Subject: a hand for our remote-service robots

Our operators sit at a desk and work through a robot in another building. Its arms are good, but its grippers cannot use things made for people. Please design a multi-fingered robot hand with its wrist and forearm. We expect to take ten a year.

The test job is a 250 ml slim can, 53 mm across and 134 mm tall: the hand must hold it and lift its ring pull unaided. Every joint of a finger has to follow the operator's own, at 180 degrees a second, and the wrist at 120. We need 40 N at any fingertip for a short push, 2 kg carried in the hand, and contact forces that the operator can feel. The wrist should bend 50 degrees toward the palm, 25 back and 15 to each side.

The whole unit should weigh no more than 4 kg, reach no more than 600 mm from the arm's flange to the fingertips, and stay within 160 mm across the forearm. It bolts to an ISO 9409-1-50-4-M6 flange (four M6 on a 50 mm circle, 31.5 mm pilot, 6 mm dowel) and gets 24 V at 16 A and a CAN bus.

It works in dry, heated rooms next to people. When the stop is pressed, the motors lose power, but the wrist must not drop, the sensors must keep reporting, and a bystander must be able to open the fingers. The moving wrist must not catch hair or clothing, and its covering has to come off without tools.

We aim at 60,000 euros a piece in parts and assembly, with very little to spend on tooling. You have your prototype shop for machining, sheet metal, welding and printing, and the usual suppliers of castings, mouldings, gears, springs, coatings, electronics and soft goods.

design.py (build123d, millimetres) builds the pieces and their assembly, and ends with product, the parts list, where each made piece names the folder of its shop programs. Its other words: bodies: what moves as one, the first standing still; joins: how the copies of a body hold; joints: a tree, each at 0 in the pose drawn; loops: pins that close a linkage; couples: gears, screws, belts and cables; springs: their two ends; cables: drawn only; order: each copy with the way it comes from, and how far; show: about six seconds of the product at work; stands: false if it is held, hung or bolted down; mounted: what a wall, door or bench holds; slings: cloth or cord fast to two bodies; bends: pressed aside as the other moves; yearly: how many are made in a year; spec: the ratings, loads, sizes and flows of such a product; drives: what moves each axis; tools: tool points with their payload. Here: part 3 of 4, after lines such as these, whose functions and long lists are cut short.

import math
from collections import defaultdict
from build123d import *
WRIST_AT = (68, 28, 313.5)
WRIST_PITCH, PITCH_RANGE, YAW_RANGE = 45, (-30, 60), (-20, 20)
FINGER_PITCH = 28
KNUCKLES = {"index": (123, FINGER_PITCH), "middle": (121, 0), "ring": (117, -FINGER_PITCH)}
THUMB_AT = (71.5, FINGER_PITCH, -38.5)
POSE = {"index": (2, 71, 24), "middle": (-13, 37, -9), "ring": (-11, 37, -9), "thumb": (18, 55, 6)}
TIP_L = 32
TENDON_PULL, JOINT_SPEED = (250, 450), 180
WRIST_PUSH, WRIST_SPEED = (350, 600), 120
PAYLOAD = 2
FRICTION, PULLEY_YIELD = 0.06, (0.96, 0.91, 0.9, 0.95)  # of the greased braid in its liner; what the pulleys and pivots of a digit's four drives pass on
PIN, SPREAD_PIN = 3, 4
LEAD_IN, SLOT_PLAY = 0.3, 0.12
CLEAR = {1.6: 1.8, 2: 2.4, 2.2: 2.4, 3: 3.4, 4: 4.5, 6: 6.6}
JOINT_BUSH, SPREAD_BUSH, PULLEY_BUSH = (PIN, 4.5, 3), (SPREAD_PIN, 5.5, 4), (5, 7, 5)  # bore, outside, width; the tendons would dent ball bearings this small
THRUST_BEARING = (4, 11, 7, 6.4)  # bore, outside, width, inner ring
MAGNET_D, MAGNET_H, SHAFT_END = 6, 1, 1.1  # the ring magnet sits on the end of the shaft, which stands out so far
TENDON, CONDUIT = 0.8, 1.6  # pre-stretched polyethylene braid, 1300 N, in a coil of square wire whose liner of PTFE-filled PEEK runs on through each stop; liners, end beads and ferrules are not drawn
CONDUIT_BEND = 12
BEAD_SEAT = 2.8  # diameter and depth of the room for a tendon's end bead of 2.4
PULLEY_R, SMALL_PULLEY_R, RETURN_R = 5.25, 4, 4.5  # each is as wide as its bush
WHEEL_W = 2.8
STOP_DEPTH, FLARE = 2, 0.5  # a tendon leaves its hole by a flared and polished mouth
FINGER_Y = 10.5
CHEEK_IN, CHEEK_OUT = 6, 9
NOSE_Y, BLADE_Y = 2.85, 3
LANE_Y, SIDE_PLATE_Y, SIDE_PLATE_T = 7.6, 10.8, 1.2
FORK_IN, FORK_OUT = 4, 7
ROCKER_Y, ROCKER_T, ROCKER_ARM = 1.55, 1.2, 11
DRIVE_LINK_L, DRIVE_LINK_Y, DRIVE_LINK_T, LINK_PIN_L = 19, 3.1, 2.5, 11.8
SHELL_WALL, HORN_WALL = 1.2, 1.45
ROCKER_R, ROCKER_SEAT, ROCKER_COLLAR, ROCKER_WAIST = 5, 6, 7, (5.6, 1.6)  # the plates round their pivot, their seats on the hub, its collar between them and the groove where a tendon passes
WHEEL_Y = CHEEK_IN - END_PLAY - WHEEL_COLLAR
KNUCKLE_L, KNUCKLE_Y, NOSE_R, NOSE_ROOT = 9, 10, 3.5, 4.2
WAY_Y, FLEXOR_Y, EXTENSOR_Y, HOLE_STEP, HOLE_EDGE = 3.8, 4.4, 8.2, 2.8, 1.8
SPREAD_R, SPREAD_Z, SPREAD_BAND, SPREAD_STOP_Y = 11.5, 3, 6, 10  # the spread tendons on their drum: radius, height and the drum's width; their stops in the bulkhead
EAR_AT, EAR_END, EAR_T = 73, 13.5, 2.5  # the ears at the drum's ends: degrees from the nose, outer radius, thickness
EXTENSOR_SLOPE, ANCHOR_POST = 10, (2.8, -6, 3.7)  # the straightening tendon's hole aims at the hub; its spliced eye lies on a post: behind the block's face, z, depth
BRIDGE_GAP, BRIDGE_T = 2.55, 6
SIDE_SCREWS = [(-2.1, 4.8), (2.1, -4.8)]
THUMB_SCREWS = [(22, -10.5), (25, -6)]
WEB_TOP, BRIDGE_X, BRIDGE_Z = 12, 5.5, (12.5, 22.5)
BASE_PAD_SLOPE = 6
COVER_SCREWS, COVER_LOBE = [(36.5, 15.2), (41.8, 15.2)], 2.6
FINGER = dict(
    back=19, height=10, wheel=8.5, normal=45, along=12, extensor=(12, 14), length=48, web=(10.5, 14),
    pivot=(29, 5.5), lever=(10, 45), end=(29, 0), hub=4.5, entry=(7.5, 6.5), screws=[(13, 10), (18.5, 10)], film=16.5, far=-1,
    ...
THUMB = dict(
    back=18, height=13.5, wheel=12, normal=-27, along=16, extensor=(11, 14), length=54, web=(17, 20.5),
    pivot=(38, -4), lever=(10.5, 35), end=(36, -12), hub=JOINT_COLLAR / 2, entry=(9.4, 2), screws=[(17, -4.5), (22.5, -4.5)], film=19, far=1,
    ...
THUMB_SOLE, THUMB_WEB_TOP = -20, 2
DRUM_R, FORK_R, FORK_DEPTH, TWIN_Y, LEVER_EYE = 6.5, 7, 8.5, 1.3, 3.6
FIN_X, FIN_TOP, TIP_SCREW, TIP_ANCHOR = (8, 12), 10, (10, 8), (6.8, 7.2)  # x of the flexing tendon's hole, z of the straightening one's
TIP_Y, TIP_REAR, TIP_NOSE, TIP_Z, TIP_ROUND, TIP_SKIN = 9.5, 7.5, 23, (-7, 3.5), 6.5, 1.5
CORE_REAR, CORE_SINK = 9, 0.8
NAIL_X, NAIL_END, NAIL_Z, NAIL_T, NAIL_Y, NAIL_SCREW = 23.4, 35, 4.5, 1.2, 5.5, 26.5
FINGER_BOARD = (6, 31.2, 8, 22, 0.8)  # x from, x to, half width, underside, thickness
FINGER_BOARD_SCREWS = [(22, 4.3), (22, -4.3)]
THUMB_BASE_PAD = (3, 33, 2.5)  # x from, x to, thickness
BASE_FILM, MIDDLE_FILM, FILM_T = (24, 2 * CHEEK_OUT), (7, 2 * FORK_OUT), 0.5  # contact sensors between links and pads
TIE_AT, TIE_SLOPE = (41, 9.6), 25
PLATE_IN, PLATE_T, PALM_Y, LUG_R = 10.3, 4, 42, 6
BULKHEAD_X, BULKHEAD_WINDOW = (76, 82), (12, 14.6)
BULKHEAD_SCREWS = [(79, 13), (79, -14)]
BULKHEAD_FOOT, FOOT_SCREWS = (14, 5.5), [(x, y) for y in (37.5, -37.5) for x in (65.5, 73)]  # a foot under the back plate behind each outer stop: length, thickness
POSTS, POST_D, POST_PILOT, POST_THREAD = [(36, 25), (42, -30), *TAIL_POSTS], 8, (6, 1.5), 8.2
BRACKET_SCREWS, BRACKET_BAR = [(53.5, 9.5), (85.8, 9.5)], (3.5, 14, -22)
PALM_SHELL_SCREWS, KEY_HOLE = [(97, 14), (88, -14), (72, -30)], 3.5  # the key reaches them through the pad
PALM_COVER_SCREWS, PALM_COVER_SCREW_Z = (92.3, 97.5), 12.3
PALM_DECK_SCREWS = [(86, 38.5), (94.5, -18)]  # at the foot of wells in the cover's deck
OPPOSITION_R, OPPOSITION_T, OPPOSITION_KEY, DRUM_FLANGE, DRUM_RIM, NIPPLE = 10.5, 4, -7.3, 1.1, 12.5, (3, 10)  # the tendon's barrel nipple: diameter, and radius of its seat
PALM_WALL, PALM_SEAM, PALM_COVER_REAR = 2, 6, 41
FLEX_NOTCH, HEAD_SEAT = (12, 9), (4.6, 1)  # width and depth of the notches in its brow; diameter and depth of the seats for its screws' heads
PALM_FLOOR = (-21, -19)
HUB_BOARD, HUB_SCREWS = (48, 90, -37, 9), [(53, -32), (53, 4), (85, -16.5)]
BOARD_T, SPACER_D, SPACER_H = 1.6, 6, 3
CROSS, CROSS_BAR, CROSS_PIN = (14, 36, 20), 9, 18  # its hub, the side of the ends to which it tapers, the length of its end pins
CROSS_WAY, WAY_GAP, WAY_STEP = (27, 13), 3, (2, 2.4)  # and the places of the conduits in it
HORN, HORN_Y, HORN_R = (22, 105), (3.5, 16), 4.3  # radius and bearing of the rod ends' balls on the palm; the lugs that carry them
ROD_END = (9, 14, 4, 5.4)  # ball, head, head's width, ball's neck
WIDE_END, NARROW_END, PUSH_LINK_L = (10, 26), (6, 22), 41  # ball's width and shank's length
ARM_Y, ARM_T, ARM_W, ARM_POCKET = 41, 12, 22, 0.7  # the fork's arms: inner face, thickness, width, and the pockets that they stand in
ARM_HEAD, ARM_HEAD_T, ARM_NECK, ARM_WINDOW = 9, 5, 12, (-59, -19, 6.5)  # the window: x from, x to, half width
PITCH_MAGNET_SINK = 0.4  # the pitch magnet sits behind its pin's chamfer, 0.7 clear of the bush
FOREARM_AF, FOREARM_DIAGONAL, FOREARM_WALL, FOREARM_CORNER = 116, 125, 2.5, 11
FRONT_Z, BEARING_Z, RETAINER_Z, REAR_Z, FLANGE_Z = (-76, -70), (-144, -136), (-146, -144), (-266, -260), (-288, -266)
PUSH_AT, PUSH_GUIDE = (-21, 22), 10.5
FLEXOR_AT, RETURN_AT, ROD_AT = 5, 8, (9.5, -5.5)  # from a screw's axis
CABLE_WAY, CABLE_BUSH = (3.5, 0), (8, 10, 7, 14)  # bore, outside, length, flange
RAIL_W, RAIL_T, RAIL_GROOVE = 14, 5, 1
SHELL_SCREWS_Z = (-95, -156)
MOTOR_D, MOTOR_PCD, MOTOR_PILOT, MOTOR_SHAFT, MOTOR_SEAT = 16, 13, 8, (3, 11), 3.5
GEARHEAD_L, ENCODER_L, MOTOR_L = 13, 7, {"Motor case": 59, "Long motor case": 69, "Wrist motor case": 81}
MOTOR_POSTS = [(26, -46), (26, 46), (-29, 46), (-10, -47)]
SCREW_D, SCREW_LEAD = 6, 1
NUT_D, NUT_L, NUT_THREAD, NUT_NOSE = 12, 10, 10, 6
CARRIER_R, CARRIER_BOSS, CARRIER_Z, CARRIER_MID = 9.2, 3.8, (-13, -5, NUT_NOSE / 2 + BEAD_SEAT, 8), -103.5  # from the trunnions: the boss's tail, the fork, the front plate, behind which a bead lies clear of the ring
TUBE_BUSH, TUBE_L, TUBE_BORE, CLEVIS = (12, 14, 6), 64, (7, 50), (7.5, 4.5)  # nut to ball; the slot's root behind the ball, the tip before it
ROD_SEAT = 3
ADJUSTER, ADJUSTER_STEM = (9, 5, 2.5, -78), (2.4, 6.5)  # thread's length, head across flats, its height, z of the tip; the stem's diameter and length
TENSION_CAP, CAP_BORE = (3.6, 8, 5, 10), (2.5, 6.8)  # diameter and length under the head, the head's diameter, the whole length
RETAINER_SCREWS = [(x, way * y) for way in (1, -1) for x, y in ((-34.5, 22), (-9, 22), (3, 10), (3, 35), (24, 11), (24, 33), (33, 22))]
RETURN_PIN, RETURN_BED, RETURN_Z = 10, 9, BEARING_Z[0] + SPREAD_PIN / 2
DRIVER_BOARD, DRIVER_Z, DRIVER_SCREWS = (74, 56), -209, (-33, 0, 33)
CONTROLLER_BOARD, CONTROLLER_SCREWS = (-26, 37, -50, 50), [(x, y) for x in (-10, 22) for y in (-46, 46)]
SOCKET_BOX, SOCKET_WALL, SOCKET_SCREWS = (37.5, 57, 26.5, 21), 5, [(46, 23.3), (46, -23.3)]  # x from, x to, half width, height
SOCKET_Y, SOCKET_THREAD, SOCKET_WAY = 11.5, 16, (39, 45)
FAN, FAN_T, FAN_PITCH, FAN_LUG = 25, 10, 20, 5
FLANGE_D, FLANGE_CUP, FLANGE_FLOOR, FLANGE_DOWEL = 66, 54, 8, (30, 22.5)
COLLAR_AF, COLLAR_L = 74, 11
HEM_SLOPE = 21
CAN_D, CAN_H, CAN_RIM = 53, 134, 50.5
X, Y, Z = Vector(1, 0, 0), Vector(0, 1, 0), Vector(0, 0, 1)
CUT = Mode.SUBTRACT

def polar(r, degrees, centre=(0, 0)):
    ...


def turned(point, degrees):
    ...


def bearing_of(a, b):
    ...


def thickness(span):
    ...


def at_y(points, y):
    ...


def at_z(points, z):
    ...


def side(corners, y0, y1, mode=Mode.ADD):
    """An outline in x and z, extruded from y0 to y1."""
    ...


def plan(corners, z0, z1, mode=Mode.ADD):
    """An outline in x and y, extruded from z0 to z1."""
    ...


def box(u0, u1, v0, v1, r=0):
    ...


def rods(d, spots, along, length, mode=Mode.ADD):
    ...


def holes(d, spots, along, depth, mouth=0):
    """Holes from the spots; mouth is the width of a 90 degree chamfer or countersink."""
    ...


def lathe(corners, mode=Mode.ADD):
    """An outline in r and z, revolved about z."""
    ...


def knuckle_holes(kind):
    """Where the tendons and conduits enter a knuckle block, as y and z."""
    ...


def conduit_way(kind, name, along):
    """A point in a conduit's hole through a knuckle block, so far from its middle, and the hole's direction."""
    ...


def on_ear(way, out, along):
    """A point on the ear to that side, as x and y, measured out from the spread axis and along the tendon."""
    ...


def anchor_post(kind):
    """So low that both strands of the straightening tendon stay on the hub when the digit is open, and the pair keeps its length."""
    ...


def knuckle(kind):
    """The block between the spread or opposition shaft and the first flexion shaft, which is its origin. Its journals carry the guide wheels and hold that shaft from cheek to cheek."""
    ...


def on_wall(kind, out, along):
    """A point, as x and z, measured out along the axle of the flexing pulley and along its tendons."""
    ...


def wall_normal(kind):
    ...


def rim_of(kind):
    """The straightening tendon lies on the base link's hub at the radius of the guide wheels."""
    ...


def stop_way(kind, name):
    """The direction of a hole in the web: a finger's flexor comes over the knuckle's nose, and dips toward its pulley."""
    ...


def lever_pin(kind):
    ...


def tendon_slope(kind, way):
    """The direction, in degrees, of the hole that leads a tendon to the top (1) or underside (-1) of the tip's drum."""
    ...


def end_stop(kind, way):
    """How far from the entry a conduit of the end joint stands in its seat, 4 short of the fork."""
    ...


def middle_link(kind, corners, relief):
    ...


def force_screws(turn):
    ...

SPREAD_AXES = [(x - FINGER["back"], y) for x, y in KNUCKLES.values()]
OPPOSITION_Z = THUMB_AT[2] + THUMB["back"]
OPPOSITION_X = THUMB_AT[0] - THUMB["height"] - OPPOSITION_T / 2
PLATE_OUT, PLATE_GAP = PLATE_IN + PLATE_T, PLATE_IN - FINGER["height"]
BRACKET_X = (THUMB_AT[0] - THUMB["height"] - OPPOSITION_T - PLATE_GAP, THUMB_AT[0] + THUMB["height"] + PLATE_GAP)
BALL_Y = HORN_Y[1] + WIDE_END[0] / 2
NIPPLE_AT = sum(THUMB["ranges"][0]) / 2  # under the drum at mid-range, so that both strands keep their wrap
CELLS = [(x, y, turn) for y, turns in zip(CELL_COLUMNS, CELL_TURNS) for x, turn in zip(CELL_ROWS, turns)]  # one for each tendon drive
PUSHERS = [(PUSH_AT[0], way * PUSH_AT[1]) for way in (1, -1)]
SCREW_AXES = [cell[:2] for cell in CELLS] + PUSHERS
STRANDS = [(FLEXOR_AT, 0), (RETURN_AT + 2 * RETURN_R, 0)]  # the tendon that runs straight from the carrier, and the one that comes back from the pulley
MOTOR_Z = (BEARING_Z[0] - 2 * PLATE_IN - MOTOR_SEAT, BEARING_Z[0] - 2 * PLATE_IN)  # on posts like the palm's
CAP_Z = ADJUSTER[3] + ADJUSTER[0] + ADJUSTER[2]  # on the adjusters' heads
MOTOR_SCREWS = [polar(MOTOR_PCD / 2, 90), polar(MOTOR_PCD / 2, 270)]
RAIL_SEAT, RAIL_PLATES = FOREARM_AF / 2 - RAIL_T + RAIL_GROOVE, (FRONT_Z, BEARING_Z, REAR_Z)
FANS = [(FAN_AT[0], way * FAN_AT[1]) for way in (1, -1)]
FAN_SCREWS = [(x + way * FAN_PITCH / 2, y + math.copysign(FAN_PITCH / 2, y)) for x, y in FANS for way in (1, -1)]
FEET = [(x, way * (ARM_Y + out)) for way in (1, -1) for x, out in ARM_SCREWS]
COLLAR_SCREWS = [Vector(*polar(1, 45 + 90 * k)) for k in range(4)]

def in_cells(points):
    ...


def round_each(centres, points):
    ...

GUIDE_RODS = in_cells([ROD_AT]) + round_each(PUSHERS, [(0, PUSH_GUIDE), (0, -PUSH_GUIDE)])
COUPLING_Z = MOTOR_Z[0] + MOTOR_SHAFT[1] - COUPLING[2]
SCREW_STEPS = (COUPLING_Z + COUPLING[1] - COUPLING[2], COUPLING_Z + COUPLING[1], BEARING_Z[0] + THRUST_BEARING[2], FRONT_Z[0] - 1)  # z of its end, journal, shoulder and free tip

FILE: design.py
def make_ball_screw():
    (end, journal, shoulder, tip), (a, b, c) = SCREW_STEPS, (MOTOR_SHAFT[0] / 2, THRUST_BEARING[0] / 2, SCREW_D / 2)
    with BuildPart() as spindle:
        lathe([(0, end), (a - LEAD_IN, end), (a, end + LEAD_IN), (a, journal), (b - LEAD_IN, journal), (b, journal + LEAD_IN), (b, shoulder), (c, shoulder), (c, tip), (0, tip)])
    return spindle.part


def make_ball_nut():
    with BuildPart() as nut:
        lathe([(SCREW_D / 2, -NUT_L), (NUT_D / 2, -NUT_L), (NUT_D / 2, 0), (NUT_THREAD / 2, 0), (NUT_THREAD / 2, NUT_NOSE), (SCREW_D / 2, NUT_NOSE)])
    return nut.part


def flanged_bush(size):
    bore, outside, length, flange = size
    wall = (outside - bore) / 2
    with BuildPart() as bush:
        lathe([(bore / 2, wall - length), (outside / 2 - 0.3, wall - length), (outside / 2, wall - length + 0.5), (outside / 2, 0), (flange / 2, 0), (flange / 2, wall), (bore / 2, wall)])
    return bush.part


def rod_end(size):
    """The housing: origin in the ball, shank along z, eye along y. The wide one has a male shank, the narrow one a female."""
    ball, head, width, _ = ROD_END
    with BuildPart() as housing:
        Cylinder(head / 2, width, rotation=(90, 0, 0))
        if size is WIDE_END:
            lathe([(0, 0), (1.9, 0), (1.9, 8), (2, 8.1), (2, size[1]), (0, size[1])])
        else:
            lathe([(0, 5), (1.9, 5), (1.9, 7.2), (3.5, 10), (3.5, size[1]), (2, size[1]), (2, 12), (0, 12)])
        Sphere(ball / 2 + 0.02, rotation=(90, 0, 0), mode=CUT)
    return housing.part


def rod_end_ball(size):
    with BuildPart() as ball:
        Sphere(ROD_END[0] / 2)
        Cylinder(ROD_END[3] / 2, size[0])
        Cylinder(ROD_END[0], size[0], mode=Mode.INTERSECT)
        Hole(SPREAD_PIN / 2)
    return ball.part


def make_socket():
    """M12 panel socket to IEC 61076-2, its M16 x 1.5 body screwed into the socket box's wall."""
    with BuildPart() as socket:
        lathe([(0, -12), (SOCKET_THREAD / 2, -12), (SOCKET_THREAD / 2, 0), (10, 0), (10, 4), (6, 4), (6, -5), (4.2, -5), (4.2, 3.5), (0, 3.5)])
        holes(1, [(*polar(2.5, 45 + 90 * k), 3.5) for k in range(4)], -Z, 6)
    return socket.part


def make_fan():
    with BuildPart() as fan:
        plan(box(-FAN / 2, FAN / 2, -FAN / 2, FAN / 2, 2.5), 0, FAN_T)
        holes(FAN - 1.5, [(0, 0, 0)], Z, FAN_T)
        corners = [(x * FAN_PITCH / 2, y * FAN_PITCH / 2) for x in (1, -1) for y in (1, -1)]
        holes(CLEAR[2], at_z(corners, 0), Z, FAN_T)
        holes(4, at_z(corners, FAN_LUG), Z, FAN_T)
        rods(FAN / 2, [(0, 0, 0)], Z, FAN_T - 0.5)
        with Locations((0, 0, 0.5)):  # the struts are on the side where the air leaves
            Box(FAN - 1, 1.5, 1)
            Box(1.5, FAN - 1, 1)
        with Locations((0, 0, FAN_T / 2 + 0.5)), PolarLocations(8.2, 5):
            Box(5, 7, 0.6, rotation=(45, 0, 0))
    return fan.part


def make_can():
    rim = CAN_RIM / 2
    with BuildPart() as can:
        lathe([(0, 0), (CAN_D / 2 - 3, 0), (CAN_D / 2, 5), (CAN_D / 2, CAN_H - 9), (rim - 1, CAN_H - 4), (rim, CAN_H - 3), (rim, CAN_H), (rim - 1.2, CAN_H), (rim - 2.5, CAN_H - 4), (0, CAN_H - 4)])
        side([(7, CAN_H - 4.2), (7.5, CAN_H - 3.4), (-13.6, CAN_H + 8.3), (-14.1, CAN_H + 7.5)], -5.5, 5.5)
    return can.part


# ---------------------------------------------------------------- Placing and order of assembly

WRIST = Location(WRIST_AT, (0, 0, 180))
PALM = WRIST * Rot(0, WRIST_PITCH, 0)
STACK = WRIST * Rot(0, 90, 0)
PLACES, BODIES = defaultdict(list), defaultdict(list, forearm=[])
JOINS, JOINTS, LOOPS, COUPLES, DRIVES, TOOLS, SPRINGS, CABLES = [], [], [], [], [], [], [], []


def numbers(vector):
    return [round(v, 4) for v in vector]


class Link:
    """A set of coordinates on one of the bodies, in which its copies and cables are placed."""

    def __init__(self, body, frame):
        self.body, self.frame = body, frame

    def moved(self, shift, body=None):
        return Link(body or self.body, self.frame * shift)

    def at(self, point):
        return (self.frame * Pos(*point)).position

    def way(self, direction):
        return (self.at(direction) - self.frame.position).normalized()

    def put(self, piece, place=Location(), **joins):
        """One copy of a piece; joins name the copies that it is pressed, glued, clamped or sewn to."""
        PLACES[piece].append(self.frame * place)
        copy = f"{piece}-{len(PLACES[piece])}"
        BODIES[self.body].append(copy)
        JOINS.extend([copy, other, how] for how, others in joins.items() for other in ([others] if isinstance(others, str) else others))
        return copy

    def via(self, *points):
        """Corners of a cable's way."""
        return [(self.body, self.at(point)) for point in points]

    def toward(self, point, direction):
        """A point of a cable's way at which its direction is set."""
        return [(self.body, self.at(point), self.way(direction))]

    def wrap(self, centre, r, y, start, end):
        """A cable's way round a pulley whose axis lies along y."""
        count, turn = math.ceil(abs(end - start) / 90), math.copysign(90, end - start)
        angles = [start + (end - start) * k / count for k in range(count + 1)]
        return [(self.body, self.at(*at_y([polar(r, a, centre)], y)), self.way(*at_y([polar(1, a + turn)], 0))) for a in angles]


def facing(point, way, x_dir=None):
    return Plane(origin=point, x_dir=x_dir, z_dir=way).location


def flat(y, point=(0, 0), angle=0):
    """Lays a plate that is drawn in x and y into a link's x and z, with its underside at y."""
    return Pos(point[0], y, point[1]) * Rot(90, 0, 0) * Rot(0, 0, angle)


def pin_through(point, length, shift=0):
    return facing((point[0], shift - length / 2, point[1]), Y)


def step(steps, copies, link=None, way=Z, travel=40):
    copies = [copies] if isinstance(copies, str) else list(copies)
    steps.append({"put": copies, "from": numbers(link.way(way)), "travel": travel} if link else {"put": copies})


def fit(steps, link, piece, place=Location(), way=None, travel=40, **joins):
    """Places a copy and lists its step; it comes from way."""
    copy = link.put(piece, place, **joins)
    step(steps, copy, link if way else None, way, travel)
    return copy


def fit_group(steps, name, inner, link=None, way=Z, travel=80):
    steps.append({"group": name, "steps": inner})
    step(steps, "@" + name, link, way, travel)


def fit_screws(steps, link, piece, points, way):
    step(steps, [link.put(piece, facing(point, way)) for point in points], link, way, 15)


def fit_bush(steps, name, seat, housing, point, way):
    fit(steps, housing, name, facing(point, way), way, 12, press=seat)


def fit_bearing(steps, name, seat, housing, shaft, point, way):
    """Pressed into the copy seat from way; gives the inner ring, which belongs to the shaft's body."""
    place = facing(point, way)
    rings = [housing.put(name + " outer ring", place, press=seat), housing.moved(place, shaft).put(name + " inner ring")]
    step(steps, rings, housing, way, 12)
    return rings[1]


def fit_bushed(steps, link, piece, place, bush, bush_z, way, **joins):
    """A pulley or link whose bush is pressed in on the bench; bush_z: where that lies in the piece."""
    copy = fit(inner := [], link, piece, place, **joins)
    fit(inner, link.moved(place), bush, bush_z, Z, 12, press=copy)
    fit_group(steps, copy.lower() + " with its bush", inner, link, way, 40)

def fit_sensor(steps, shaft, pin, housing, seat, point, way, sink=0):
    """A ring magnet on the end of a joint's shaft, and the sensor in its recess, held by silicone that peels; point is given on the shaft's link."""
    fit(steps, shaft, "Magnet" if pin.startswith(f"Pin {PIN}") else "Spread magnet", facing(point, way) * Pos(0, 0, SHAFT_END - MAGNET_H - sink), way, 10, glue=pin)
    fit(steps, Link(housing, shaft.frame), "Angle sensor", facing(point, way), way, 10, glue=seat)


def hinge(name, on, moves, link, point, axis, span=None):
    JOINTS.append({"name": name, "type": "hinge", "on": on, "moves": moves, "at": numbers(link.at(point)), "axis": numbers(link.way(axis))})
    if span:
        JOINTS[-1]["range"] = [round(end, 2) for end in span]


def linkage(kind, angle):
    """The directions of the rocker's inner arm and of the drive link, in the base link, at an angle of the middle joint."""
    pin = polar(kind["lever"][0], kind["lever"][1] - 90 - angle, (kind["length"], 0))
    span = math.dist(kind["pivot"], pin)
    arm = bearing_of(kind["pivot"], pin) - math.degrees(math.acos((ROCKER_ARM ** 2 + span ** 2 - DRIVE_LINK_L ** 2) / (2 * ROCKER_ARM * span)))
    return arm, bearing_of(pin, polar(ROCKER_ARM, arm, kind["pivot"])), pin


def stop_at(kind, name, depth, way=1):
    """A point in a hole of the web or the bridge, so far from the face that looks at the rocker."""
    y, z = kind["stops"][name]
    if name != "top anchor":
        return tuple(Vector(kind["web"][1], way * y, z) + stop_way(kind, name) * depth)
    x, z = (BRIDGE_X + depth, z) if kind is FINGER else on_wall(kind, kind["wheel"] + BRIDGE_GAP + BRIDGE_T + depth, z)
    return x, y, z


def take_up(kind, span):
    """Tendon drawn in for each degree of a digit's four joints, the middle joint's over a span of its range; a moving pulley doubles it."""
    ends = [polar(ROCKER_ARM, linkage(kind, angle)[0], kind["pivot"]) for angle in span]
    straight, bent = (sum(math.dist(end, stop_at(kind, name, 0)[::2]) for name in ("flexor", "anchor")) for end in ends)
    first = SPREAD_R if kind is FINGER else OPPOSITION_R
    return math.radians(first), 2 * math.radians(kind["wheel"]), (straight - bent) / thickness(span), math.radians(DRUM_R)


def push_ball(way, pitch, yaw):
    """Where a push tube's ball stands along the forearm at these angles of the wrist."""
    ball = (Rot(0, pitch, 0) * Rot(0, 0, yaw) * Pos(*at_y([polar(*HORN)], way * BALL_Y)[0])).position
    return ball.X - math.sqrt(PUSH_LINK_L ** 2 - (ball.Y - way * PUSH_AT[1]) ** 2 - (ball.Z + PUSH_AT[0]) ** 2)


class Digit:

    def __init__(self, name):
        self.name, self.kind = name, THUMB if name == "thumb" else FINGER
        kind, self.pose = self.kind, (0, *POSE[name])
        root = Pos(*THUMB_AT) * Rot(0, 90, 0) * Rot(180, 0, 0) if kind is THUMB else Pos(*KNUCKLES[name], 0)
        self.knuckle = Link(f"{name} block", PALM * root)
        self.base = self.knuckle.moved(Rot(0, self.pose[1], 0), f"{name} base link")
        self.middle = self.base.moved(Pos(kind["length"], 0, 0) * Rot(0, self.pose[2], 0), f"{name} middle link")
        self.tip = self.middle.moved(Pos(*at_y([kind["end"]], 0)[0]) * Rot(0, self.pose[3], 0), f"{name} tip")
        self.rocker = self.base.moved(Location(), f"{name} rocker")
        self.drive_link = self.base.moved(Location(), f"{name} drive link")
        self.arm, self.link_angle, self.lever = linkage(kind, self.pose[2])
        self.eyes = [polar(way * ROCKER_ARM, self.arm, kind["pivot"]) for way in (1, -1)]
        self.rocker_swing = -thickness([linkage(kind, angle)[0] for angle in kind["ranges"][2]])
        self.joints = [f"{name} {joint}" for joint in kind["joints"]]
        self.spans = [(low - at, high - at) for (low, high), at in zip(kind["ranges"], self.pose)]
        self.steps = []
        self.build_base(self.steps)
        self.add_joints()

    def own(self, piece):
        return piece if self.kind is FINGER else "Thumb " + piece.lower()

    def build_tip(self, steps):
        tip, underside = self.tip, TIP_Z[0] + TIP_SKIN + CORE_SINK
        frame = fit(steps, tip, "Tip frame")
        fit(steps, tip, "Force sensor", way=-Z)
        fit_screws(steps, tip, "Pan screw M2x6", at_z(force_screws(0), DRUM_R - TENDON / 2), Z)
        core = fit(steps, tip, "Tip core", way=-Z)
        fit_screws(steps, tip, "Sunk screw M2x5", at_z(force_screws(60), underside), -Z)
        fit(steps, tip, "Tip pad", way=-Z, glue=core)
        fit(steps, tip, "Nail", Pos(0, 0, NAIL_Z), Z)
        fit_screws(steps, tip, "Nail screw", [(NAIL_SCREW, 0, NAIL_Z + NAIL_T)], Z)
        fit(steps, tip, "Tip amplifier", way=Z, glue=frame)
        if self.name == "index":
            TOOLS.append({"on": core, "at": numbers(tip.at((TIP_L, 0, 0))), "payload_kg": PAYLOAD})
        return frame

    def build_rocker(self, steps):
        rocker, pivot = self.rocker, self.kind["pivot"]
        self.hub = fit(steps, rocker, "Rocker hub", flat(0, pivot))
        plate = fit(steps, rocker, "Rocker plate", flat(-ROCKER_Y, pivot, self.arm), -Y, press=self.hub)
        pins = [rocker.put(name, pin_through(eye, length), press=plate) for eye, name, length in zip(self.eyes, ("Link pin", "Pin 3x6"), (LINK_PIN_L, 6))]
        step(steps, pins, rocker, Y)
        for eye in self.eyes:
            fit_bushed(steps, rocker, "Small pulley", flat(0, eye), "Joint bush", Pos(0, 0, -JOINT_BUSH[2] / 2), Y)
        fit(steps, rocker, "Rocker plate", flat(ROCKER_Y + ROCKER_T, pivot, self.arm), Y, press=[self.hub, *pins])

    def fit_shaft(self, steps, link, hub, length, housing, seat, face):
        """A joint's pin, pressed in the hub, and its sensor on the housing's face."""
        pin = fit(steps, link, f"Pin {PIN}x{length}", facing((0, -face - SHAFT_END, 0), Y), -Y, press=hub)
        fit_sensor(steps, link, pin, housing.body, seat, (0, -face, 0), -Y)

    def build_middle(self, steps):
        middle, tip, (x, z) = self.middle, self.tip, self.kind["end"]
        link = fit(steps, middle, self.own("Middle link"))
        for way in (1, -1):
            fit_bush(steps, "Joint bush", link, middle, (x, way * FORK_IN, z), way * Y)
            fit_bush(steps, "Joint bush", link, middle, *at_y([lever_pin(self.kind)], 0), way * Y)
        frame = self.build_tip(inner := [])
        fit_group(steps, f"{self.name} fingertip", inner, tip, X)
        self.fit_shaft(steps, tip, frame, 16, middle, link, FORK_OUT)
        pin, eye = fit(steps, self.drive_link, "Link pin", pin_through(self.lever, LINK_PIN_L), Y), Pos(DRIVE_LINK_L, 0, (DRIVE_LINK_T - JOINT_BUSH[2]) / 2)
        fit_bushed(steps, self.drive_link, "Drive link", flat(-DRIVE_LINK_Y, self.lever, self.link_angle), "Joint bush", eye, -Y, press=pin)
        self.build_rocker(inner := [])
        fit_group(steps, f"{self.name} rocker set", inner, middle, Y)
        fit_bushed(steps, self.drive_link, "Drive link", flat(DRIVE_LINK_Y + DRIVE_LINK_T, self.lever, self.link_angle), "Joint bush", eye, Y, press=pin)
        return link

    def build_base(self, steps):
        kind, knuckle, base, middle, tip = self.kind, self.knuckle, self.base, self.middle, self.tip
        finger, normal = kind is FINGER, wall_normal(kind)
        link = fit(steps, base, self.own("Base link"))
        for way in (1, -1):
            for x in (0, kind["length"]):
                fit_bush(steps, "Joint bush", link, base, (x, way * CHEEK_IN, 0), way * Y)
            fit_bush(steps, "Spread bush", link, base, *at_y([kind["pivot"]], way * (CHEEK_OUT - SPREAD_BUSH[2])), way * Y)
        pulley_at, axle_at = at_y([on_wall(kind, kind["wheel"] + out, kind["along"]) for out in (0, BRIDGE_GAP)], 0)
        fit_bushed(steps, base, "Moving pulley", facing(pulley_at, normal), "Pulley bush", Pos(0, 0, -PULLEY_BUSH[2] / 2), -normal)
        fit(steps, base, "Pulley axle", facing(axle_at, normal), -normal, press=link)
        outside = SIDE_PLATE_Y + SIDE_PLATE_T
        cross_pin = fit(steps, base, "Pin 3x20", pin_through(kind["extensor"], 20, outside - 10), Y, press=link)
        fit_bushed(steps, base, "Small pulley", flat((LANE_Y + SIDE_PLATE_Y) / 2, kind["extensor"]), "Joint bush", Pos(0, 0, -JOINT_BUSH[2] / 2), Y)
        fit(steps, base, self.own("Side plate"), flat(outside), Y)
        fit_screws(steps, base, "Bright screw M2x5", at_y(SIDE_SCREWS, outside), Y)
        if finger:
            fit(steps, base, "Small link", flat(outside), Y, press=cross_pin)
        else:
            fit_screws(steps, base, "Bright screw M1.6x3", at_y(THUMB_SCREWS, -CHEEK_OUT), -Y)

        middle_link = self.build_middle(inner := [])
        fit_group(steps, f"{self.name} outer links", inner, base, X)
        fit(steps, self.rocker, "Pin 4x18", pin_through(kind["pivot"], 2 * CHEEK_OUT), Y, press=self.hub)
        self.fit_shaft(steps, middle, middle_link, 20, base, link, CHEEK_OUT)

        self.block = fit(inner := [], knuckle, "Knuckle block" if finger else "Thumb saddle")
        fit(inner, knuckle, "Anchor post", facing(*at_y([anchor_post(kind)], KNUCKLE_Y), -Y), Y, press=self.block)
        for way in (1, -1):
            fit_bushed(inner, knuckle, self.own("Guide wheel"), facing((0, way * WHEEL_Y, 0), way * Y), "Wheel bush", Pos(0, 0, -WHEEL_W / 2), way * Y)
        fit_group(steps, f"{self.name} knuckle", inner, base, -normal)
        self.fit_shaft(steps, knuckle, self.block, 20, base, link, CHEEK_OUT)

        under = Rot(0, BASE_PAD_SLOPE, 0) * Pos(11 + BASE_FILM[0] / 2, 0, -rim_of(kind)) if finger else Pos(sum(THUMB_BASE_PAD[:2]) / 2, 0, THUMB_SOLE)
        film = fit(steps, base, "Base film", under, -Z, glue=link)
        fit(steps, base, self.own("Base pad"), Rot(0, BASE_PAD_SLOPE, 0) if finger else Pos(0, 0, THUMB_SOLE - FILM_T - THUMB_BASE_PAD[2]), -Z, glue=[film, link] if finger else film)
        film = fit(steps, middle, "Middle film", Pos(kind["film"], 0, kind["end"][1] - FORK_R), -Z, glue=middle_link)
        fit(steps, middle, self.own("Middle pad"), way=-Z, glue=[film, middle_link])
        fit(steps, tip, self.own("Tip cover"), way=Z)
        fit_screws(steps, tip, "Cover screw M1.6x5", at_y([TIP_SCREW], kind["far"] * (TIP_Y - 1)), kind["far"] * Y)
        fit(steps, middle, "Middle cover" if finger else "Thumb cover", way=Z)
        fit_screws(steps, middle, "Cover screw M1.6x5", at_y(kind["screws"], kind["far"] * (FINGER_Y - SHELL_WALL)), kind["far"] * Y)
        if finger:
            fit(inner := [], base, "Base cover")
            fit(inner, base, "Finger board", Pos(0, 0, FINGER_BOARD[3]), -Z)
            fit_screws(inner, base, "Tapping screw", at_z(FINGER_BOARD_SCREWS, FINGER_BOARD[3]), -Z)
            fit_group(steps, f"{self.name} cover and board", inner, base, Z)
            fit_screws(steps, base, "Cover screw M1.6x4", at_y(COVER_SCREWS, -FINGER_Y), -Y)
        else:
            steps.append({"put": [base.put("Cable tie", Pos(*at_y([TIE_AT], 0)[0]) * Rot(0, TIE_SLOPE, 0), tie=link)], "in_place": "tied"})
            drum = facing((-kind["back"], 0, kind["height"]), Z, X)
            key = fit(steps, knuckle, "Pin 3x6", drum * Pos(0, OPPOSITION_KEY, -3), Z, press=self.block)
            self.drum = fit(steps, knuckle, "Opposition drum", drum, Z, press=key)

    def add_joints(self):
        kind, links = self.kind, (self.knuckle, self.base, self.middle, self.tip)
        hinge(self.joints[0], "palm", self.knuckle.body, self.knuckle, (-kind["back"], 0, 0), Z, self.spans[0])
        for joint, parent, link, span in zip(self.joints[1:], links, links[1:], self.spans[1:]):
            hinge(joint, parent.body, link.body, link, (0, 0, 0), Y, span)
        hinge(self.rocker.body, self.base.body, self.rocker.body, self.base, *at_y([kind["pivot"]], 0), Y)
        hinge(self.drive_link.body, self.middle.body, self.drive_link.body, self.base, *at_y([self.lever], 0), Y)
        LOOPS.append({"between": [self.drive_link.body, self.rocker.body], "at": numbers(self.base.at(*at_y(self.eyes[:1], 0))), "axis": numbers(self.base.way(Y))})


palm, cross, forearm = Link("palm", PALM), Link("wrist cross", PALM), Link("forearm", WRIST)
stack = Link("forearm", STACK)
DIGITS = [Digit(name) for name in ("thumb", *KNUCKLES)]


def fit_board(steps, link, piece, screws):
    """A board on spacers above z = 0."""
    step(steps, [link.put("Spacer", Pos(*point, 0)) for point in screws], link, Z)
    fit(steps, link, piece, Pos(0, 0, SPACER_H), Z)
    fit_screws(steps, link, "Button screw M3x8", at_z(screws, SPACER_H + BOARD_T), Z)


def build_thumb_mount(steps, thumb):
    rear, front = BRACKET_X
    bracket = fit(steps, palm, "Thumb bracket")
    for x, way in ((rear, -1), (front, 1)):
        fit_bush(steps, "Spread bush", bracket, palm, (x, THUMB_AT[1], OPPOSITION_Z), way * X)
    fit_group(steps, "thumb", thumb.steps, palm, -Z)
    shaft, end = Link(thumb.knuckle.body, PALM), (rear - PLATE_T, THUMB_AT[1], OPPOSITION_Z)
    pin = fit(steps, shaft, "Pin 4x40", facing(end, X) * Pos(0, 0, -SHAFT_END), -X, 50, press=[thumb.block, thumb.drum])
    fit_sensor(steps, shaft, pin, "palm", bracket, end, -X)


def build_palm(steps):
    thumb, *fingers = DIGITS
    front, axes = fit(steps, palm, "Palm front plate", Pos(0, 0, -PLATE_OUT)), [(0, 0), *SPREAD_AXES]
    for axis in axes:
        fit_bush(steps, "Spread bush", front, palm, (*axis, -PLATE_OUT), Z)
    fit(steps, palm, "Palm bulkhead", facing((BULKHEAD_X[0], 0, 0), X, Y), Z)
    step(steps, [palm.put("Palm post", Pos(*post, 0)) for post in POSTS], palm, Z)
    fit_screws(steps, palm, "Sunk screw M3x10", at_z(POSTS + BULKHEAD_SCREWS, -PLATE_OUT), -Z)
    build_thumb_mount(inner := [], thumb)
    fit_group(steps, "thumb in its bracket", inner, palm, -Z)
    fit_screws(steps, palm, "Sunk screw M3x10", at_z(BRACKET_SCREWS, -PLATE_IN), Z)

    back = fit(inner := [], palm, "Palm back plate", Pos(0, 0, PLATE_IN))
    for axis in axes:
        fit_bush(inner, "Spread bush", back, palm, (*axis, PLATE_OUT), -Z)
    fit_group(steps, "back of the palm", inner, palm, Z)
    fit_screws(steps, palm, "Sunk screw M3x10", at_z(POSTS + BULKHEAD_SCREWS + FOOT_SCREWS, PLATE_OUT), Z)

    hubs = [(cross, fit(steps, cross, "Wrist cross", way=-X), 0)]
    for finger in fingers:
        fit_group(steps, finger.name, finger.steps, palm, X)
        hubs.append((finger.knuckle, finger.block, -FINGER["back"]))
    for link, hub, x in hubs:
        pin = fit(steps, link, "Pin 4x30", Pos(x, 0, -PLATE_OUT - SHAFT_END), Z, press=hub)
        fit_sensor(steps, link, pin, "palm", front, (x, 0, -PLATE_OUT), -Z)

    fit_board(steps, palm.moved(Pos(0, 0, PLATE_OUT)), "Hub board", HUB_SCREWS)
    shell = palm.put("Palm shell")
    steps.append({"put": [shell], "path": [numbers(palm.at(move) - palm.at((0, 0, 0))) for move in ((12, 0, -24), (0, -100, 0))]})
    fit_screws(steps, palm, "Sunk screw M3x10", at_z(PALM_SHELL_SCREWS, PALM_FLOOR[0]), -Z)
    fit(steps, palm, "Palm pad", way=-Z, glue=shell)
    fit(steps, palm, "Palm cover", way=Z)
    fit_screws(steps, palm, "Pan screw M2x6", at_z(PALM_DECK_SCREWS, PLATE_OUT + PALM_WALL), Z)
    for way in (1, -1):
        fit_screws(steps, palm, "Pan screw M2x6", [(x, way * (PALM_Y + PALM_WALL - HEAD_SEAT[1]), PALM_COVER_SCREW_Z) for x in PALM_COVER_SCREWS], way * Y)


def build_wrist(steps):
    build_palm(steps)
    for way in (1, -1):
        cheek = forearm.moved(facing((0, way * ARM_Y, 0), way * Y, X))
        pin = fit(steps, cross, f"Pin 4x{CROSS_PIN}", facing((0, way * (ARM_Y + ARM_HEAD_T + SHAFT_END), 0), -way * Y), way * Y, press="Wrist cross-1")
        arm = fit(inner := [], cheek, "Wrist bearing arm")
        fit_bush(inner, "Spread bush", arm, cheek, (0, 0, 0), Z)
        fit_group(steps, arm.lower() + " with its bush", inner, cheek, Z)
    fit_sensor(steps, cross, pin, "forearm", arm, (0, -ARM_Y - ARM_HEAD_T, 0), -Y, PITCH_MAGNET_SINK)
    hinge("wrist pitch", "forearm", cross.body, cross, (0, 0, 0), Y, [end - WRIST_PITCH for end in PITCH_RANGE])
    hinge("wrist yaw", cross.body, "palm", cross, (0, 0, 0), Z, YAW_RANGE)

    plate = fit(inner := [], stack, "Front bulkhead", Pos(0, 0, FRONT_Z[0]))
    fit(inner, stack, "Cable bush", Pos(*CABLE_WAY, FRONT_Z[1]), Z, press=plate)
    step(inner, [stack.put("Tube bush", Pos(*spot, FRONT_Z[0]), press=plate) for spot in PUSHERS], stack, Z)
    spots = in_cells(STRANDS)
    for piece, z in (("Adjuster", ADJUSTER[3]), ("Tensioner spring", CAP_Z), ("Tension cap", CAP_Z)):
        step(inner, [stack.put(piece, Pos(*spot, z)) for spot in spots], stack, Z)
    for k, spot in enumerate(spots, 1):
        low, high = (["forearm", numbers(stack.at((*spot, z)))] for z in (CAP_Z, CAP_Z + TENSION_CAP[1]))
        SPRINGS.append({"copy": f"Tensioner spring-{k}", "from": low, "to": high})
    fit_group(steps, "bulkhead with tensioners", inner, stack, -Z)
    fit_screws(steps, stack, "Cap screw M3x12", at_z(FEET, FRONT_Z[0]), -Z)


class ScrewDrive:
    """Motor, ball screw and nut in a cell of the forearm; the nut's shoulder stands at z."""

    def __init__(self, name, motor, cell, z, stroke):
        self.name, (self.x, self.y, self.turn), self.end = name, cell, MOTOR_Z[0] - MOTOR_L[motor]
        self.cell = stack.moved(Pos(self.x, self.y, 0) * Rot(0, 0, self.turn))
        self.screw, self.nut = self.cell.moved(Location(), name + " screw"), self.cell.moved(Pos(0, 0, z), name + " nut")
        self.motor = [stack.put(motor, Pos(self.x, self.y, MOTOR_Z[0])), self.screw.put(motor.replace("case", "shaft"), Pos(0, 0, MOTOR_Z[0]))]
        self.spindle = [self.screw.put("Ball screw"), self.nut.put("Ball nut")]
        hinge(self.screw.body, "forearm", self.screw.body, self.cell, (0, 0, BEARING_Z[0]), Z)
        JOINTS.append({"name": self.nut.body, "type": "slide", "on": "forearm", "moves": self.nut.body, "at": numbers(self.nut.at((0, 0, 0))), "axis": numbers(stack.way(Z)),
                       "range": [round(min(stroke), 2), round(max(stroke), 2)]})
        COUPLES.append({"follows": self.screw.body, "drive": self.nut.body, "ratio": -360 / SCREW_LEAD, "between": self.spindle, "unit": True})


class TendonDrive(ScrewDrive):
    """For one joint of a digit. The nut runs back as the joint flexes. Joints with moving pulleys need twice the tendon's speed, and get the long motor."""

    def __init__(self, digit, number, cell):
        self.digit, self.number, self.joint = digit, number, digit.joints[number]
        ratio, span = -take_up(digit.kind, digit.kind["ranges"][2])[number], digit.spans[number]
        super().__init__(self.joint, "Long motor case" if number in (1, 2) else "Motor case", cell, CARRIER_MID - NUT_NOSE / 2 - ratio * sum(span) / 2, [ratio * end for end in span])
        self.carrier = self.nut.moved(Pos(0, 0, NUT_NOSE / 2))
        pulled, ratio = (digit.rocker.body, ratio * thickness(span) / digit.rocker_swing) if number == 2 else (self.joint, ratio)
        COUPLES.insert(-1, {"follows": self.nut.body, "drive": pulled, "ratio": round(ratio, 4), "cable": True})

    def build(self, steps):
        carrier = fit(inner := [], self.carrier, "Nut carrier")
        for z, way in ((CARRIER_Z[0] + SPREAD_BUSH[2], -Z), (CARRIER_Z[3] - SPREAD_BUSH[2], Z)):
            fit_bush(inner, "Spread bush", carrier, self.carrier, (*ROD_AT, z), way)
        step(steps, self.spindle)
        fit(steps, self.carrier, "Nut ring", way=Z, travel=70)
        fit_group(steps, self.name + " carrier", inner, self.carrier, X, 30)

    def rate(self, bends):
        """The joint's torque at its least leverage, after the friction in conduits that turn through so many degrees."""
        kind, (low, high) = self.digit.kind, self.digit.kind["ranges"][2]
        lever = math.degrees(min(take_up(kind, span)[self.number] for span in ((low, low + 1), (high - 1, high))))
        rated, peak = (round(pull * PULLEY_YIELD[self.number] * math.exp(-FRICTION * math.radians(bends)) * lever / 1000, 1) for pull in TENDON_PULL)
        DRIVES.append({"joint": self.joint, "by": self.motor, "rated": rated, "peak": peak, "speed": JOINT_SPEED})


class PushDrive(ScrewDrive):
    """One of the wrist's two: a tube on the nut, and a link of two rod ends from there to the palm."""

    def __init__(self, name, way):
        self.way, now = way, push_ball(way, WRIST_PITCH, 0)
        super().__init__(name, "Wrist motor case", (PUSH_AT[0], way * PUSH_AT[1], 0), now - TUBE_L, [push_ball(way, pitch, yaw) - now for pitch in PITCH_RANGE for yaw in YAW_RANGE])
        self.ball = at_y([polar(*HORN)], way * BALL_Y)[0]
        rear, front = self.nut.at((0, 0, TUBE_L)), palm.at(self.ball)
        self.link = Link(name + " link", facing(rear, front - rear, stack.way(Y).cross(front - rear)))
        JOINTS.append({"name": self.link.body, "type": "ball", "on": self.nut.body, "moves": self.link.body, "at": numbers(rear), "axis": numbers(self.link.way(Z))})
        LOOPS.append({"type": "ball", "between": [self.link.body, "palm"], "at": numbers(front), "axis": numbers(palm.way(Y))})

    def build(self, steps):
        yoke = fit(inner := [], self.nut, "Push yoke")
        for way in (1, -1):
            fit_bush(inner, "Spread bush", yoke, self.nut, (0, way * PUSH_GUIDE, SPREAD_BUSH[2] - NUT_L), -Z)
        self.tube = fit(inner, self.nut, "Push tube", way=Z, press=yoke)
        step(steps, self.spindle)
        fit_group(steps, self.name + " tube", inner, self.nut, Z)

    def couple(self, steps):
        rear, front = self.link, self.link.moved(Pos(0, 0, PUSH_LINK_L) * Rot(0, 180, 0))
        step(inner := [], [front.put("Wide rod end"), palm.put("Wide rod end ball", facing(self.ball, Y))])
        fit(inner, rear, "Thin nut M4", Pos(0, 0, NARROW_END[1]), -Z)
        step(inner, [rear.put("Rod end"), self.nut.put("Rod end ball", facing((0, 0, TUBE_L), Y))], rear, -Z)
        fit_group(steps, self.link.body, inner, stack, -X)
        fit(steps, self.nut, "Pin 4x12", pin_through((0, TUBE_L), 12), self.way * Y, 12, press=self.tube)
        fit(steps, palm, "Shoulder screw", facing(self.ball, self.way * Y) * Pos(0, 0, WIDE_END[0] / 2), self.way * Y, 25)


CELL_ORDER = ((3, 6, 7, 2), (0, 5, 1, 4), (8, 10, 9, 11), (12, 14, 13, 15))  # the cells of each digit's four joints: the hardest-working get the straightest conduits
TENDON_DRIVES = [TendonDrive(digit, number, CELLS[k]) for digit, cells in zip(DIGITS, CELL_ORDER) for number, k in enumerate(cells)]
PUSH_DRIVES = [PushDrive("near push", 1), PushDrive("far push", -1)]


def rate_wrist():
    """Both rods work on each axis; the torques hold at the least leverage in the range of pitch."""
    for drive, joint, other, (up, aside) in zip(PUSH_DRIVES, ("wrist pitch", "wrist yaw"), ("wrist yaw", "wrist pitch"), ((0.5, 0), (0, 0.5))):
        lever = math.degrees(min(abs(push_ball(1, pitch + up, aside) - push_ball(1, pitch - up, -aside)) for pitch in PITCH_RANGE))
        rated, peak = (round(2 * push * lever / 1000, 1) for push in WRIST_PUSH)
        DRIVES.append({"joint": joint, "by": drive.motor, "rated": rated, "peak": peak, "speed": WRIST_SPEED, "with": other, "brake": True})


def build_drives(steps):
    drives = TENDON_DRIVES + PUSH_DRIVES
    plate = fit(steps, stack, "Bearing plate", Pos(0, 0, BEARING_Z[0]))
    step(steps, [stack.put("Guide rod", Pos(*spot, BEARING_Z[1] - ROD_SEAT), press=plate) for spot in GUIDE_RODS], stack, Z)
    for drive in TENDON_DRIVES:
        place = facing((RETURN_AT + RETURN_R, 0, RETURN_Z), Y)
        wheel = fit(inner := [], drive.cell, "Return pulley", place)
        fit(inner, drive.cell, "Spread bush", place * Pos(0, 0, -SPREAD_BUSH[2] / 2), Y, press=wheel)
        fit(inner, drive.cell, f"Pin 4x{RETURN_PIN}", place * Pos(0, 0, -RETURN_PIN / 2), Y)
        fit_group(steps, drive.name + " return", inner, stack, -Z)
    for drive in drives:
        fit_bearing(steps, "Thrust bearing", plate, drive.cell, drive.screw.body, (0, 0, BEARING_Z[0] + THRUST_BEARING[2]), -Z)
        drive.build(inner := [])
        fit_group(steps, drive.name + " spindle", inner, stack, Z)
    step(steps, [drive.screw.put("Thin nut M4", facing((0, 0, BEARING_Z[0]), -Z)) for drive in drives], stack, -Z)
    fit(steps, stack, "Retainer plate", Pos(0, 0, RETAINER_Z[0]), -Z)
    fit_screws(steps, stack, "Button screw M3x8", at_z(RETAINER_SCREWS, RETAINER_Z[0]), -Z)
    step(steps, [drive.screw.put("Coupling", Pos(0, 0, COUPLING_Z), clamp=drive.spindle[0]) for drive in drives], stack, -Z)
    step(steps, [stack.put("Motor post", Pos(*post, BEARING_Z[0] - PLATE_IN)) for post in MOTOR_POSTS], stack, -Z)
    fit_screws(steps, stack, "Cap screw M3x12", at_z(MOTOR_POSTS, BEARING_Z[1]), Z)

    fit(inner := [], stack, "Motor plate", Pos(0, 0, MOTOR_Z[0]))
    for drive in drives:
        step(inner, drive.motor, stack, -Z)
    fit_screws(inner, stack, "Cap screw M2x6", at_z(round_each(SCREW_AXES, MOTOR_SCREWS), MOTOR_Z[1]), Z)
    step(inner, [drive.screw.put("Coupling hub", Pos(0, 0, COUPLING_Z), clamp=drive.motor[1]) for drive in drives], stack, Z)
    fit_group(steps, "motors", inner, stack, -Z)
    fit_screws(steps, stack, "Button screw M3x8", at_z(MOTOR_POSTS, MOTOR_Z[0]), -Z)


RAILS = [stack.moved(Rot(0, 0, 90 * k) * facing((FOREARM_AF / 2 - RAIL_T, 0, 0), X, Z)) for k in range(4)]
DRIVER_SEATS = [rail.moved(facing((DRIVER_Z, 0, 0), -Z, X)) for rail in RAILS]


def build_robot(steps):
    build_drives(steps)
    build_wrist(inner := [])
    fit_group(steps, "hand", inner, stack, Z)  # the two push tubes lead it on to the guide rods, on which it stands
    for drive in PUSH_DRIVES:
        drive.couple(steps)
    rate_wrist()

    fit(rear := [], stack, "Rear plate", Pos(0, 0, REAR_Z[0]))
    fit(rear, stack, "Socket box", Pos(0, 0, REAR_Z[0]), -Z)
    fit_screws(rear, stack, "Sunk screw M3x10", at_z(SOCKET_SCREWS, REAR_Z[1]), Z)
    step(rear, [stack.put(name, facing((SOCKET_BOX[1], way * SOCKET_Y, REAR_Z[0] - SOCKET_BOX[3] / 2), X)) for name, way in (("Power socket", 1), ("Data socket", -1))], stack, X)
    step(rear, [stack.put("Fan", Pos(*point, REAR_Z[1])) for point in FANS], stack, Z)
    fit_screws(rear, stack, "Cap screw M2x10", at_z(FAN_SCREWS, REAR_Z[1] + FAN_LUG), Z)
    fit_board(rear, stack.moved(Pos(0, 0, REAR_Z[1])), "Controller board", CONTROLLER_SCREWS)
    for k, (rail, seat) in enumerate(zip(RAILS, DRIVER_SEATS)):
        fit(inner := [], rail, "Rail")
        fit_board(inner, seat, "Driver board", [(x, 0) for x in DRIVER_SCREWS])
        fit_group(steps, f"rail {k + 1}", inner, rail, Z)
        if k == 0:
            steps += [{"group": "rear end", "steps": rear}, {"put": ["@rear end"], "path": [numbers(rail.way(-Z) * 2 * RAIL_GROOVE), numbers(stack.way(-Z) * 40)]}]
        fit_screws(steps, rail, "Sunk screw M3x10", [(sum(span) / 2, 0, RAIL_T) for span in RAIL_PLATES], Z)
    flange = fit(inner := [], stack, "Arm flange", Pos(0, 0, FLANGE_Z[0]))
    fit(inner, stack, "Pin 3x10", Pos(*polar(*FLANGE_DOWEL), FLANGE_Z[1] - 6), Z, press=flange)
    fit_group(steps, "flange", inner, stack, -Z)
    for way in COLLAR_SCREWS:
        fit_screws(steps, stack, "Sunk screw M4x10", [way * (COLLAR_AF / 2) + Z * (REAR_Z[0] - COLLAR_L / 2)], way)

    halves = []
    for side_name, way in (("Near", 1), ("Far", -1)):
        half = stack.moved(Rot(0, 0, 90 - 90 * way))
        shell = fit(steps, half, "Forearm shell", way=Y, travel=70)
        fit_screws(steps, half, "Sunk screw M3x6", [(0, FOREARM_AF / 2 + FOREARM_WALL, z) for z in SHELL_SCREWS_Z], Y)
        cloth = fit(steps, half, "Sleeve", way=Y, travel=70, glue=shell)
        band = fit(steps, forearm, side_name + " cuff", way=way * Y, travel=70, sew=cloth)
        halves.append([cloth, band, fit(steps, Link("palm", WRIST), side_name + " glove", Rot(0, -HEM_SLOPE, 0), way * Y, 70, sew=band, glue="Palm cover-1")])
    JOINS.extend([*pair, "sew"] for pair in zip(*halves))

    fit(steps, Link("can", Location()), "Can", way=-Y, travel=100)
    JOINTS.insert(0, {"name": "can", "type": "slide", "on": "forearm", "moves": "can", "at": [0, 0, 0], "axis": [0, -1, 0], "range": [0, 100], "loose": True})


build_robot(ORDER := [])


# ---------------------------------------------------------------- Tendons, conduits and wires

TENDON_BLUE, AMBER, BLACK = "#2a5fd0 plastic", "#b8862a plastic", "black plastic"
WIRE_COLOURS = ["#e8e4dc plastic", "#4a6fd0 plastic", "#b8645a plastic", "#8a72c0 plastic", "#5a9a60 plastic", "#d8b8a0 plastic"]
THUMB_COLOURS = ["#3a6fd0 plastic", "#b02a3a plastic", "#3a9a50 plastic", "#e8e4dc plastic"]
JOINT_WIRE, LEAD, FLEX_STRANDS = 0.6, 0.8, 5
OPPOSITION_SLACK = 10  # what the thumb's conduits draw out as it swings flat
THUMB_DETOURS = {"flexor": (63, 22, -3), "middle flexor": (61, 23.5, -3), "middle extensor": (60.5, 5, -3)}  # to the gap under the palm's bulkhead, and round the opposition's stop


def cable(d, finish, route, bend=8):
    """A cable along a route, with its corners rounded."""
    through = []
    for before, here, after in zip([None, *route], route, [*route[1:], None]):
        body, at = here[:2]
        if len(here) == 3:
            through.append(here)
        elif before and after:
            for leg, way in ((before[1] - at, -1), (after[1] - at, 1)):
                through.append((body, at + leg.normalized() * min(bend, 0.45 * leg.length), way * leg))
        else:
            through.append((body, at, after[1] - at if after else at - before[1]))
    CABLES.append({"d": d, "finish": finish, "through": [[body, numbers(at), numbers(way.normalized())] for body, at, way in through]})


def two_arcs(start, end):
    """Where two arcs meet that lead from one point with a direction to the next."""
    (_, a, u), (body, b, v) = start, end
    chord = b - a
    leg = chord.length ** 2 / (chord.dot(u + v) + math.sqrt(chord.dot(u + v) ** 2 + 2 * (1 - u.dot(v)) * chord.length ** 2))
    return body, (a + b + (u - v) * leg) / 2, (chord - (u + v) * leg).normalized()

def in_arcs(route):
    """A conduit's way as straights and arcs: each corner gets the conduits' bend radius, or its share of a short leg."""
    legs = [b[1] - a[1] for a, b in zip(route, route[1:])]
    wants = [0 if len(here) == 3 else max(1, CONDUIT_BEND * math.tan(math.radians(legs[k - 1].get_angle(legs[k]) / 2))) for k, here in enumerate(route)]
    room = [min(1, 0.98 * leg.length / (a + b or 1)) for leg, a, b in zip(legs, wants, wants[1:])]
    points = []
    for k, here in enumerate(route):
        reach = wants[k] and wants[k] * min(room[k - 1:k + 1])
        points += [(here[0], here[1] + leg.normalized() * sense * reach, leg.normalized()) for leg, sense in zip(legs[k - 1:], (-1, 1))] if reach else [here]
    way = points[:1]
    for start, end in zip(points, points[1:]):
        one_arc = (start[2] + end[2]).get_angle(end[1] - start[1]) < 0.5
        way += [end] if one_arc else [two_arcs(start, end), end]
    return way


def through_wrist(drive, strand):
    """From the bulkhead round the push tubes and through the cross, each conduit in its own place; the wide sweep is the wrist's slack."""
    x, y = (a + b for a, b in zip((drive.x, drive.y), turned(STRANDS[strand], drive.turn)))
    starts = sorted(in_cells(STRANDS), key=lambda start: start[::-1])
    rank = starts.index((x, y)) // 4
    column = math.copysign(WAY_GAP + WAY_STEP[0] * (abs(rank - 3.5) - 0.5), rank - 3.5)
    row = WAY_STEP[1] * (1.5 - sorted(starts[4 * rank:4 * rank + 4]).index((x, y)))
    mouth = CAP_Z + TENSION_CAP[3]
    past = [] if abs(y) < 14 or x > 0 else [(-32, 1.1 * column, -31)] if x < -25 else [(-9, 0.6 * y, -32)]
    past += [(x - 1, 0.7 * y, -38)] * (x > 0 and abs(y) > ARM_Y)  # beside the fork's arm
    return stack.toward((x, y, mouth - STOP_DEPTH), Z) + stack.via((x, y, mouth + 7), *past) + cross.via((-16, column, row), (12, column, row))


def bow(drive, strand, start, end):
    """The slack that a conduit needs for the rest of its digit's range lies in the palm as a bow."""
    digit, kind = drive.digit, drive.digit.kind
    over = drive.number == 3 or strand or kind is FINGER
    off_knuckle, off_middle = NOSE_R + CONDUIT, kind["hub"] + CONDUIT  # how far from these axes its wide bends pass
    slack = (drive.number > 0 and kind is THUMB) * OPPOSITION_SLACK + (drive.number > 1) * off_knuckle * math.radians(abs(digit.spans[1][over]))
    slack += (drive.number > 2) * off_middle * math.radians(digit.spans[2][1])
    chord, up = end[1] - start[1], palm.way(Z)
    aside = chord.cross(up).normalized() * (math.sqrt(slack * (2 * chord.length + slack)) / 2)
    return [("palm", start[1] + chord / 2 + aside * (-1 if digit.name == "ring" else 1) + up * {"thumb": -5, "index": 5}.get(digit.name, 0))] * (slack > 0)


def to_knuckle(digit, name):
    """Through the palm to a hole of the knuckle block; gives the way, and the points in the hole and at its far mouth."""
    kind, (y, z) = digit.kind, knuckle_holes(digit.kind)[name]
    mouth, way = Vector(-kind["back"] - KNUCKLE_L / 2, y, z), Vector(*at_y([polar(1, EXTENSOR_SLOPE * (name == "extensor"))], 0)[0])
    if name in kind["crests"]:
        mouth, way = conduit_way(kind, name, -KNUCKLE_L / 2)
    before = digit.knuckle.via(mouth - way * (4 if kind is FINGER else 13))
    if kind is FINGER:
        before = palm.via((BULKHEAD_X[0] - 4, KNUCKLES[digit.name][1] + max(-3.5, min(3.5, y)), 0.7 * z)) + before
    elif name in THUMB_DETOURS:
        before = palm.via(THUMB_DETOURS[name]) + before
    return before, *(digit.knuckle.toward(mouth + way * depth, way) for depth in (STOP_DEPTH, KNUCKLE_L))


def anchored(digit, name):
    y, z = knuckle_holes(digit.kind)[name]
    rear = -digit.kind["back"] - KNUCKLE_L / 2
    return digit.knuckle.via((rear + KNUCKLE_L + 1.5, y, z), (rear, y, z))


def spread_route(digit, strand):
    """Each route gives the way of the conduit, its end, and the bare tendon beyond."""
    way, knuckle = 1 - 2 * strand, digit.knuckle
    if digit.kind is FINGER:
        (x, axis), aside = KNUCKLES[digit.name], way * SPREAD_STOP_Y
        y, stop = axis + aside, (BULKHEAD_X[1] - x + FINGER["back"], SPREAD_STOP_Y)
        meets = bearing_of((0, 0), stop) - math.degrees(math.acos(SPREAD_R / math.hypot(*stop)))
        drum = knuckle.moved(facing((-FINGER["back"], 0, SPREAD_Z), way * Y, X)).wrap((0, 0), SPREAD_R, 0, meets, EAR_AT)
        bare = palm.via((BULKHEAD_X[1] + 1, y, SPREAD_Z)) + drum + knuckle.via((*on_ear(way, SPREAD_R + 0.2, EAR_T), SPREAD_Z))
        past_post = palm.via((44, y / 2, 0)) * (abs(y) > FINGER_PITCH)
        return past_post + palm.via((BULKHEAD_X[0] - 8, y, SPREAD_Z)), palm.toward((BULKHEAD_X[0] + STOP_DEPTH, y, SPREAD_Z), X), bare
    y = THUMB_AT[1] - way * OPPOSITION_R
    drum = knuckle.moved(facing((-THUMB["back"], 0, THUMB["height"] + OPPOSITION_T / 2), Y, X))
    past_post = palm.via((42, 17, 6)) * (y > THUMB_AT[1])
    return past_post + palm.via((OPPOSITION_X, y, 7)), palm.toward((OPPOSITION_X, y, PLATE_T - PLATE_IN - STOP_DEPTH), -Z), drum.wrap((0, 0), OPPOSITION_R, 0, 90 * way, -NIPPLE_AT)


def knuckle_route(digit, strand):
    kind, knuckle, base, hub = digit.kind, digit.knuckle, digit.base, digit.kind["wheel"]
    way, end, beyond = to_knuckle(digit, ("flexor", "extensor")[strand])
    if strand:  # over the hub to the small pulley's underside, and from its top back over the hub to the post
        post, towards, reach = anchor_post(kind), bearing_of((0, 0), kind["extensor"]), math.hypot(*kind["extensor"])
        under, over = (towards + math.degrees(math.acos((hub + r) / reach)) for r in (SMALL_PULLEY_R, -SMALL_PULLEY_R))
        last, outer = bearing_of((0, 0), post) % 360 - math.degrees(math.acos(hub / math.hypot(*post))), SIDE_PLATE_Y - TENDON * 0.7
        bare = knuckle.wrap((0, 0), hub, EXTENSOR_Y, 90 + EXTENSOR_SLOPE, min(under - digit.pose[1], 95))
        bare += base.wrap(kind["extensor"], SMALL_PULLEY_R, (LANE_Y + SIDE_PLATE_Y) / 2, under - 180, over)
        return way, end, beyond + bare + knuckle.wrap((0, 0), hub, outer, min(over - digit.pose[1], last - 5), last) + knuckle.via(*at_y([post], KNUCKLE_Y + TENDON))
    leave = kind["normal"] - digit.pose[1]
    moving = base.moved(Rot(0, -kind["normal"], 0) * facing((hub, 0, kind["along"]), Y, Z))
    bare = knuckle.wrap((0, 0), hub, WHEEL_Y, -90, leave) + moving.wrap((0, 0), PULLEY_R, 0, 90, -90) + knuckle.wrap((0, 0), hub, -WHEEL_Y, leave, -90)
    return way, end, beyond + bare + anchored(digit, "flexor anchor")


def over_knuckle(digit, name):
    """A conduit's way between the guide wheels. A finger's four pass outside the bend, where they have room for a wide arc."""
    way, _, beyond = to_knuckle(digit, name)
    y, z, slope = digit.kind["crests"][name]
    return way + beyond + digit.base.toward((0, y, z), *at_y([polar(1, slope)], 0))


def middle_route(digit, strand):
    kind, base, name, web = digit.kind, digit.base, ("flexor", "extensor")[strand], thickness(digit.kind["web"])
    mouth, seat = (base.toward(stop_at(kind, name, depth - web), stop_way(kind, name)) for depth in (0, STOP_DEPTH))
    anchor, depth, turn = (("anchor", web, -1), ("top anchor", BRIDGE_T - BEAD_SEAT * (kind is THUMB), 1))[strand]
    stops = [stop_at(kind, name, 0.5), stop_at(kind, anchor, 0.5)]
    towards = [bearing_of(point[::2], digit.eyes[strand]) for point in stops]
    spare = [90 + math.degrees(math.asin(min(1, SMALL_PULLEY_R / math.dist(point[::2], digit.eyes[strand])))) for point in stops]
    round_pulley = digit.rocker.wrap(digit.eyes[strand], SMALL_PULLEY_R, 0, towards[0] - turn * spare[0], towards[1] + turn * spare[1])
    return over_knuckle(digit, "middle " + name) + mouth, seat, base.via(stops[0]) + round_pulley + base.via(stops[1], stop_at(kind, anchor, -depth))


def end_route(digit, strand):
    kind, base, middle, tip = digit.kind, digit.base, digit.middle, digit.tip
    way = 2 * strand - 1
    y, slope, past = way * TWIN_Y, tendon_slope(kind, way), way * (BLADE_Y + CONDUIT / 2)
    route = over_knuckle(digit, ("end flexor", "end extensor")[strand])
    for depth in (-thickness(kind["web"]), 0):
        route += base.toward(stop_at(kind, "way", depth, way), X)
    x, z, dip = kind["arch"][strand]
    route += base.toward((kind["pivot"][0] - ROCKER_R, past, kind["stops"]["way"][1] + 1.5), (1, 0, 0.25)) + base.toward((x, 0.85 * past, z), *at_y([polar(1, dip)], -0.1 * way))
    inward = at_y([polar(1, slope)], 0)[0]
    route += middle.toward(*at_y([kind["entry"]], y), inward)
    start = slope + 90 * way + digit.pose[3]
    if strand:
        drum = tip.wrap((0, 0), DRUM_R, y / 2, max(start, 100), 95) + tip.via(*((x, 0, TIP_ANCHOR[1]) for x in FIN_X))
    else:
        drum = tip.wrap((0, 0), DRUM_R, y, start, 0) + tip.via((TIP_ANCHOR[0], y, 2), (TIP_ANCHOR[0], y, 6))
    return route, middle.toward(*at_y([polar(end_stop(kind, way), slope, kind["entry"])], y), inward), drum


def add_tendons(drive):
    back, bends = drive.cell.moved(facing((RETURN_AT + RETURN_R, 0, RETURN_Z), X, -Z)), []
    starts = drive.carrier.via((FLEXOR_AT, 0, CARRIER_Z[2])), drive.carrier.via((RETURN_AT, 0, CARRIER_Z[3])) + back.wrap((0, 0), RETURN_R, 0, -90, 90)
    for strand, start in enumerate(starts):
        way, end, bare = (spread_route, knuckle_route, middle_route, end_route)[drive.number](drive.digit, strand)
        wrist = through_wrist(drive, strand)
        conduit = in_arcs(wrist + bow(drive, strand, wrist[-1], way[0]) + way + end)
        cable(CONDUIT, BLACK, conduit)
        cable(TENDON, TENDON_BLUE, start + conduit + bare, 12)
        bends.append(sum(a[2].get_angle(b[2]) for a, b in zip(conduit, conduit[1:])))
    drive.rate(max(bends))
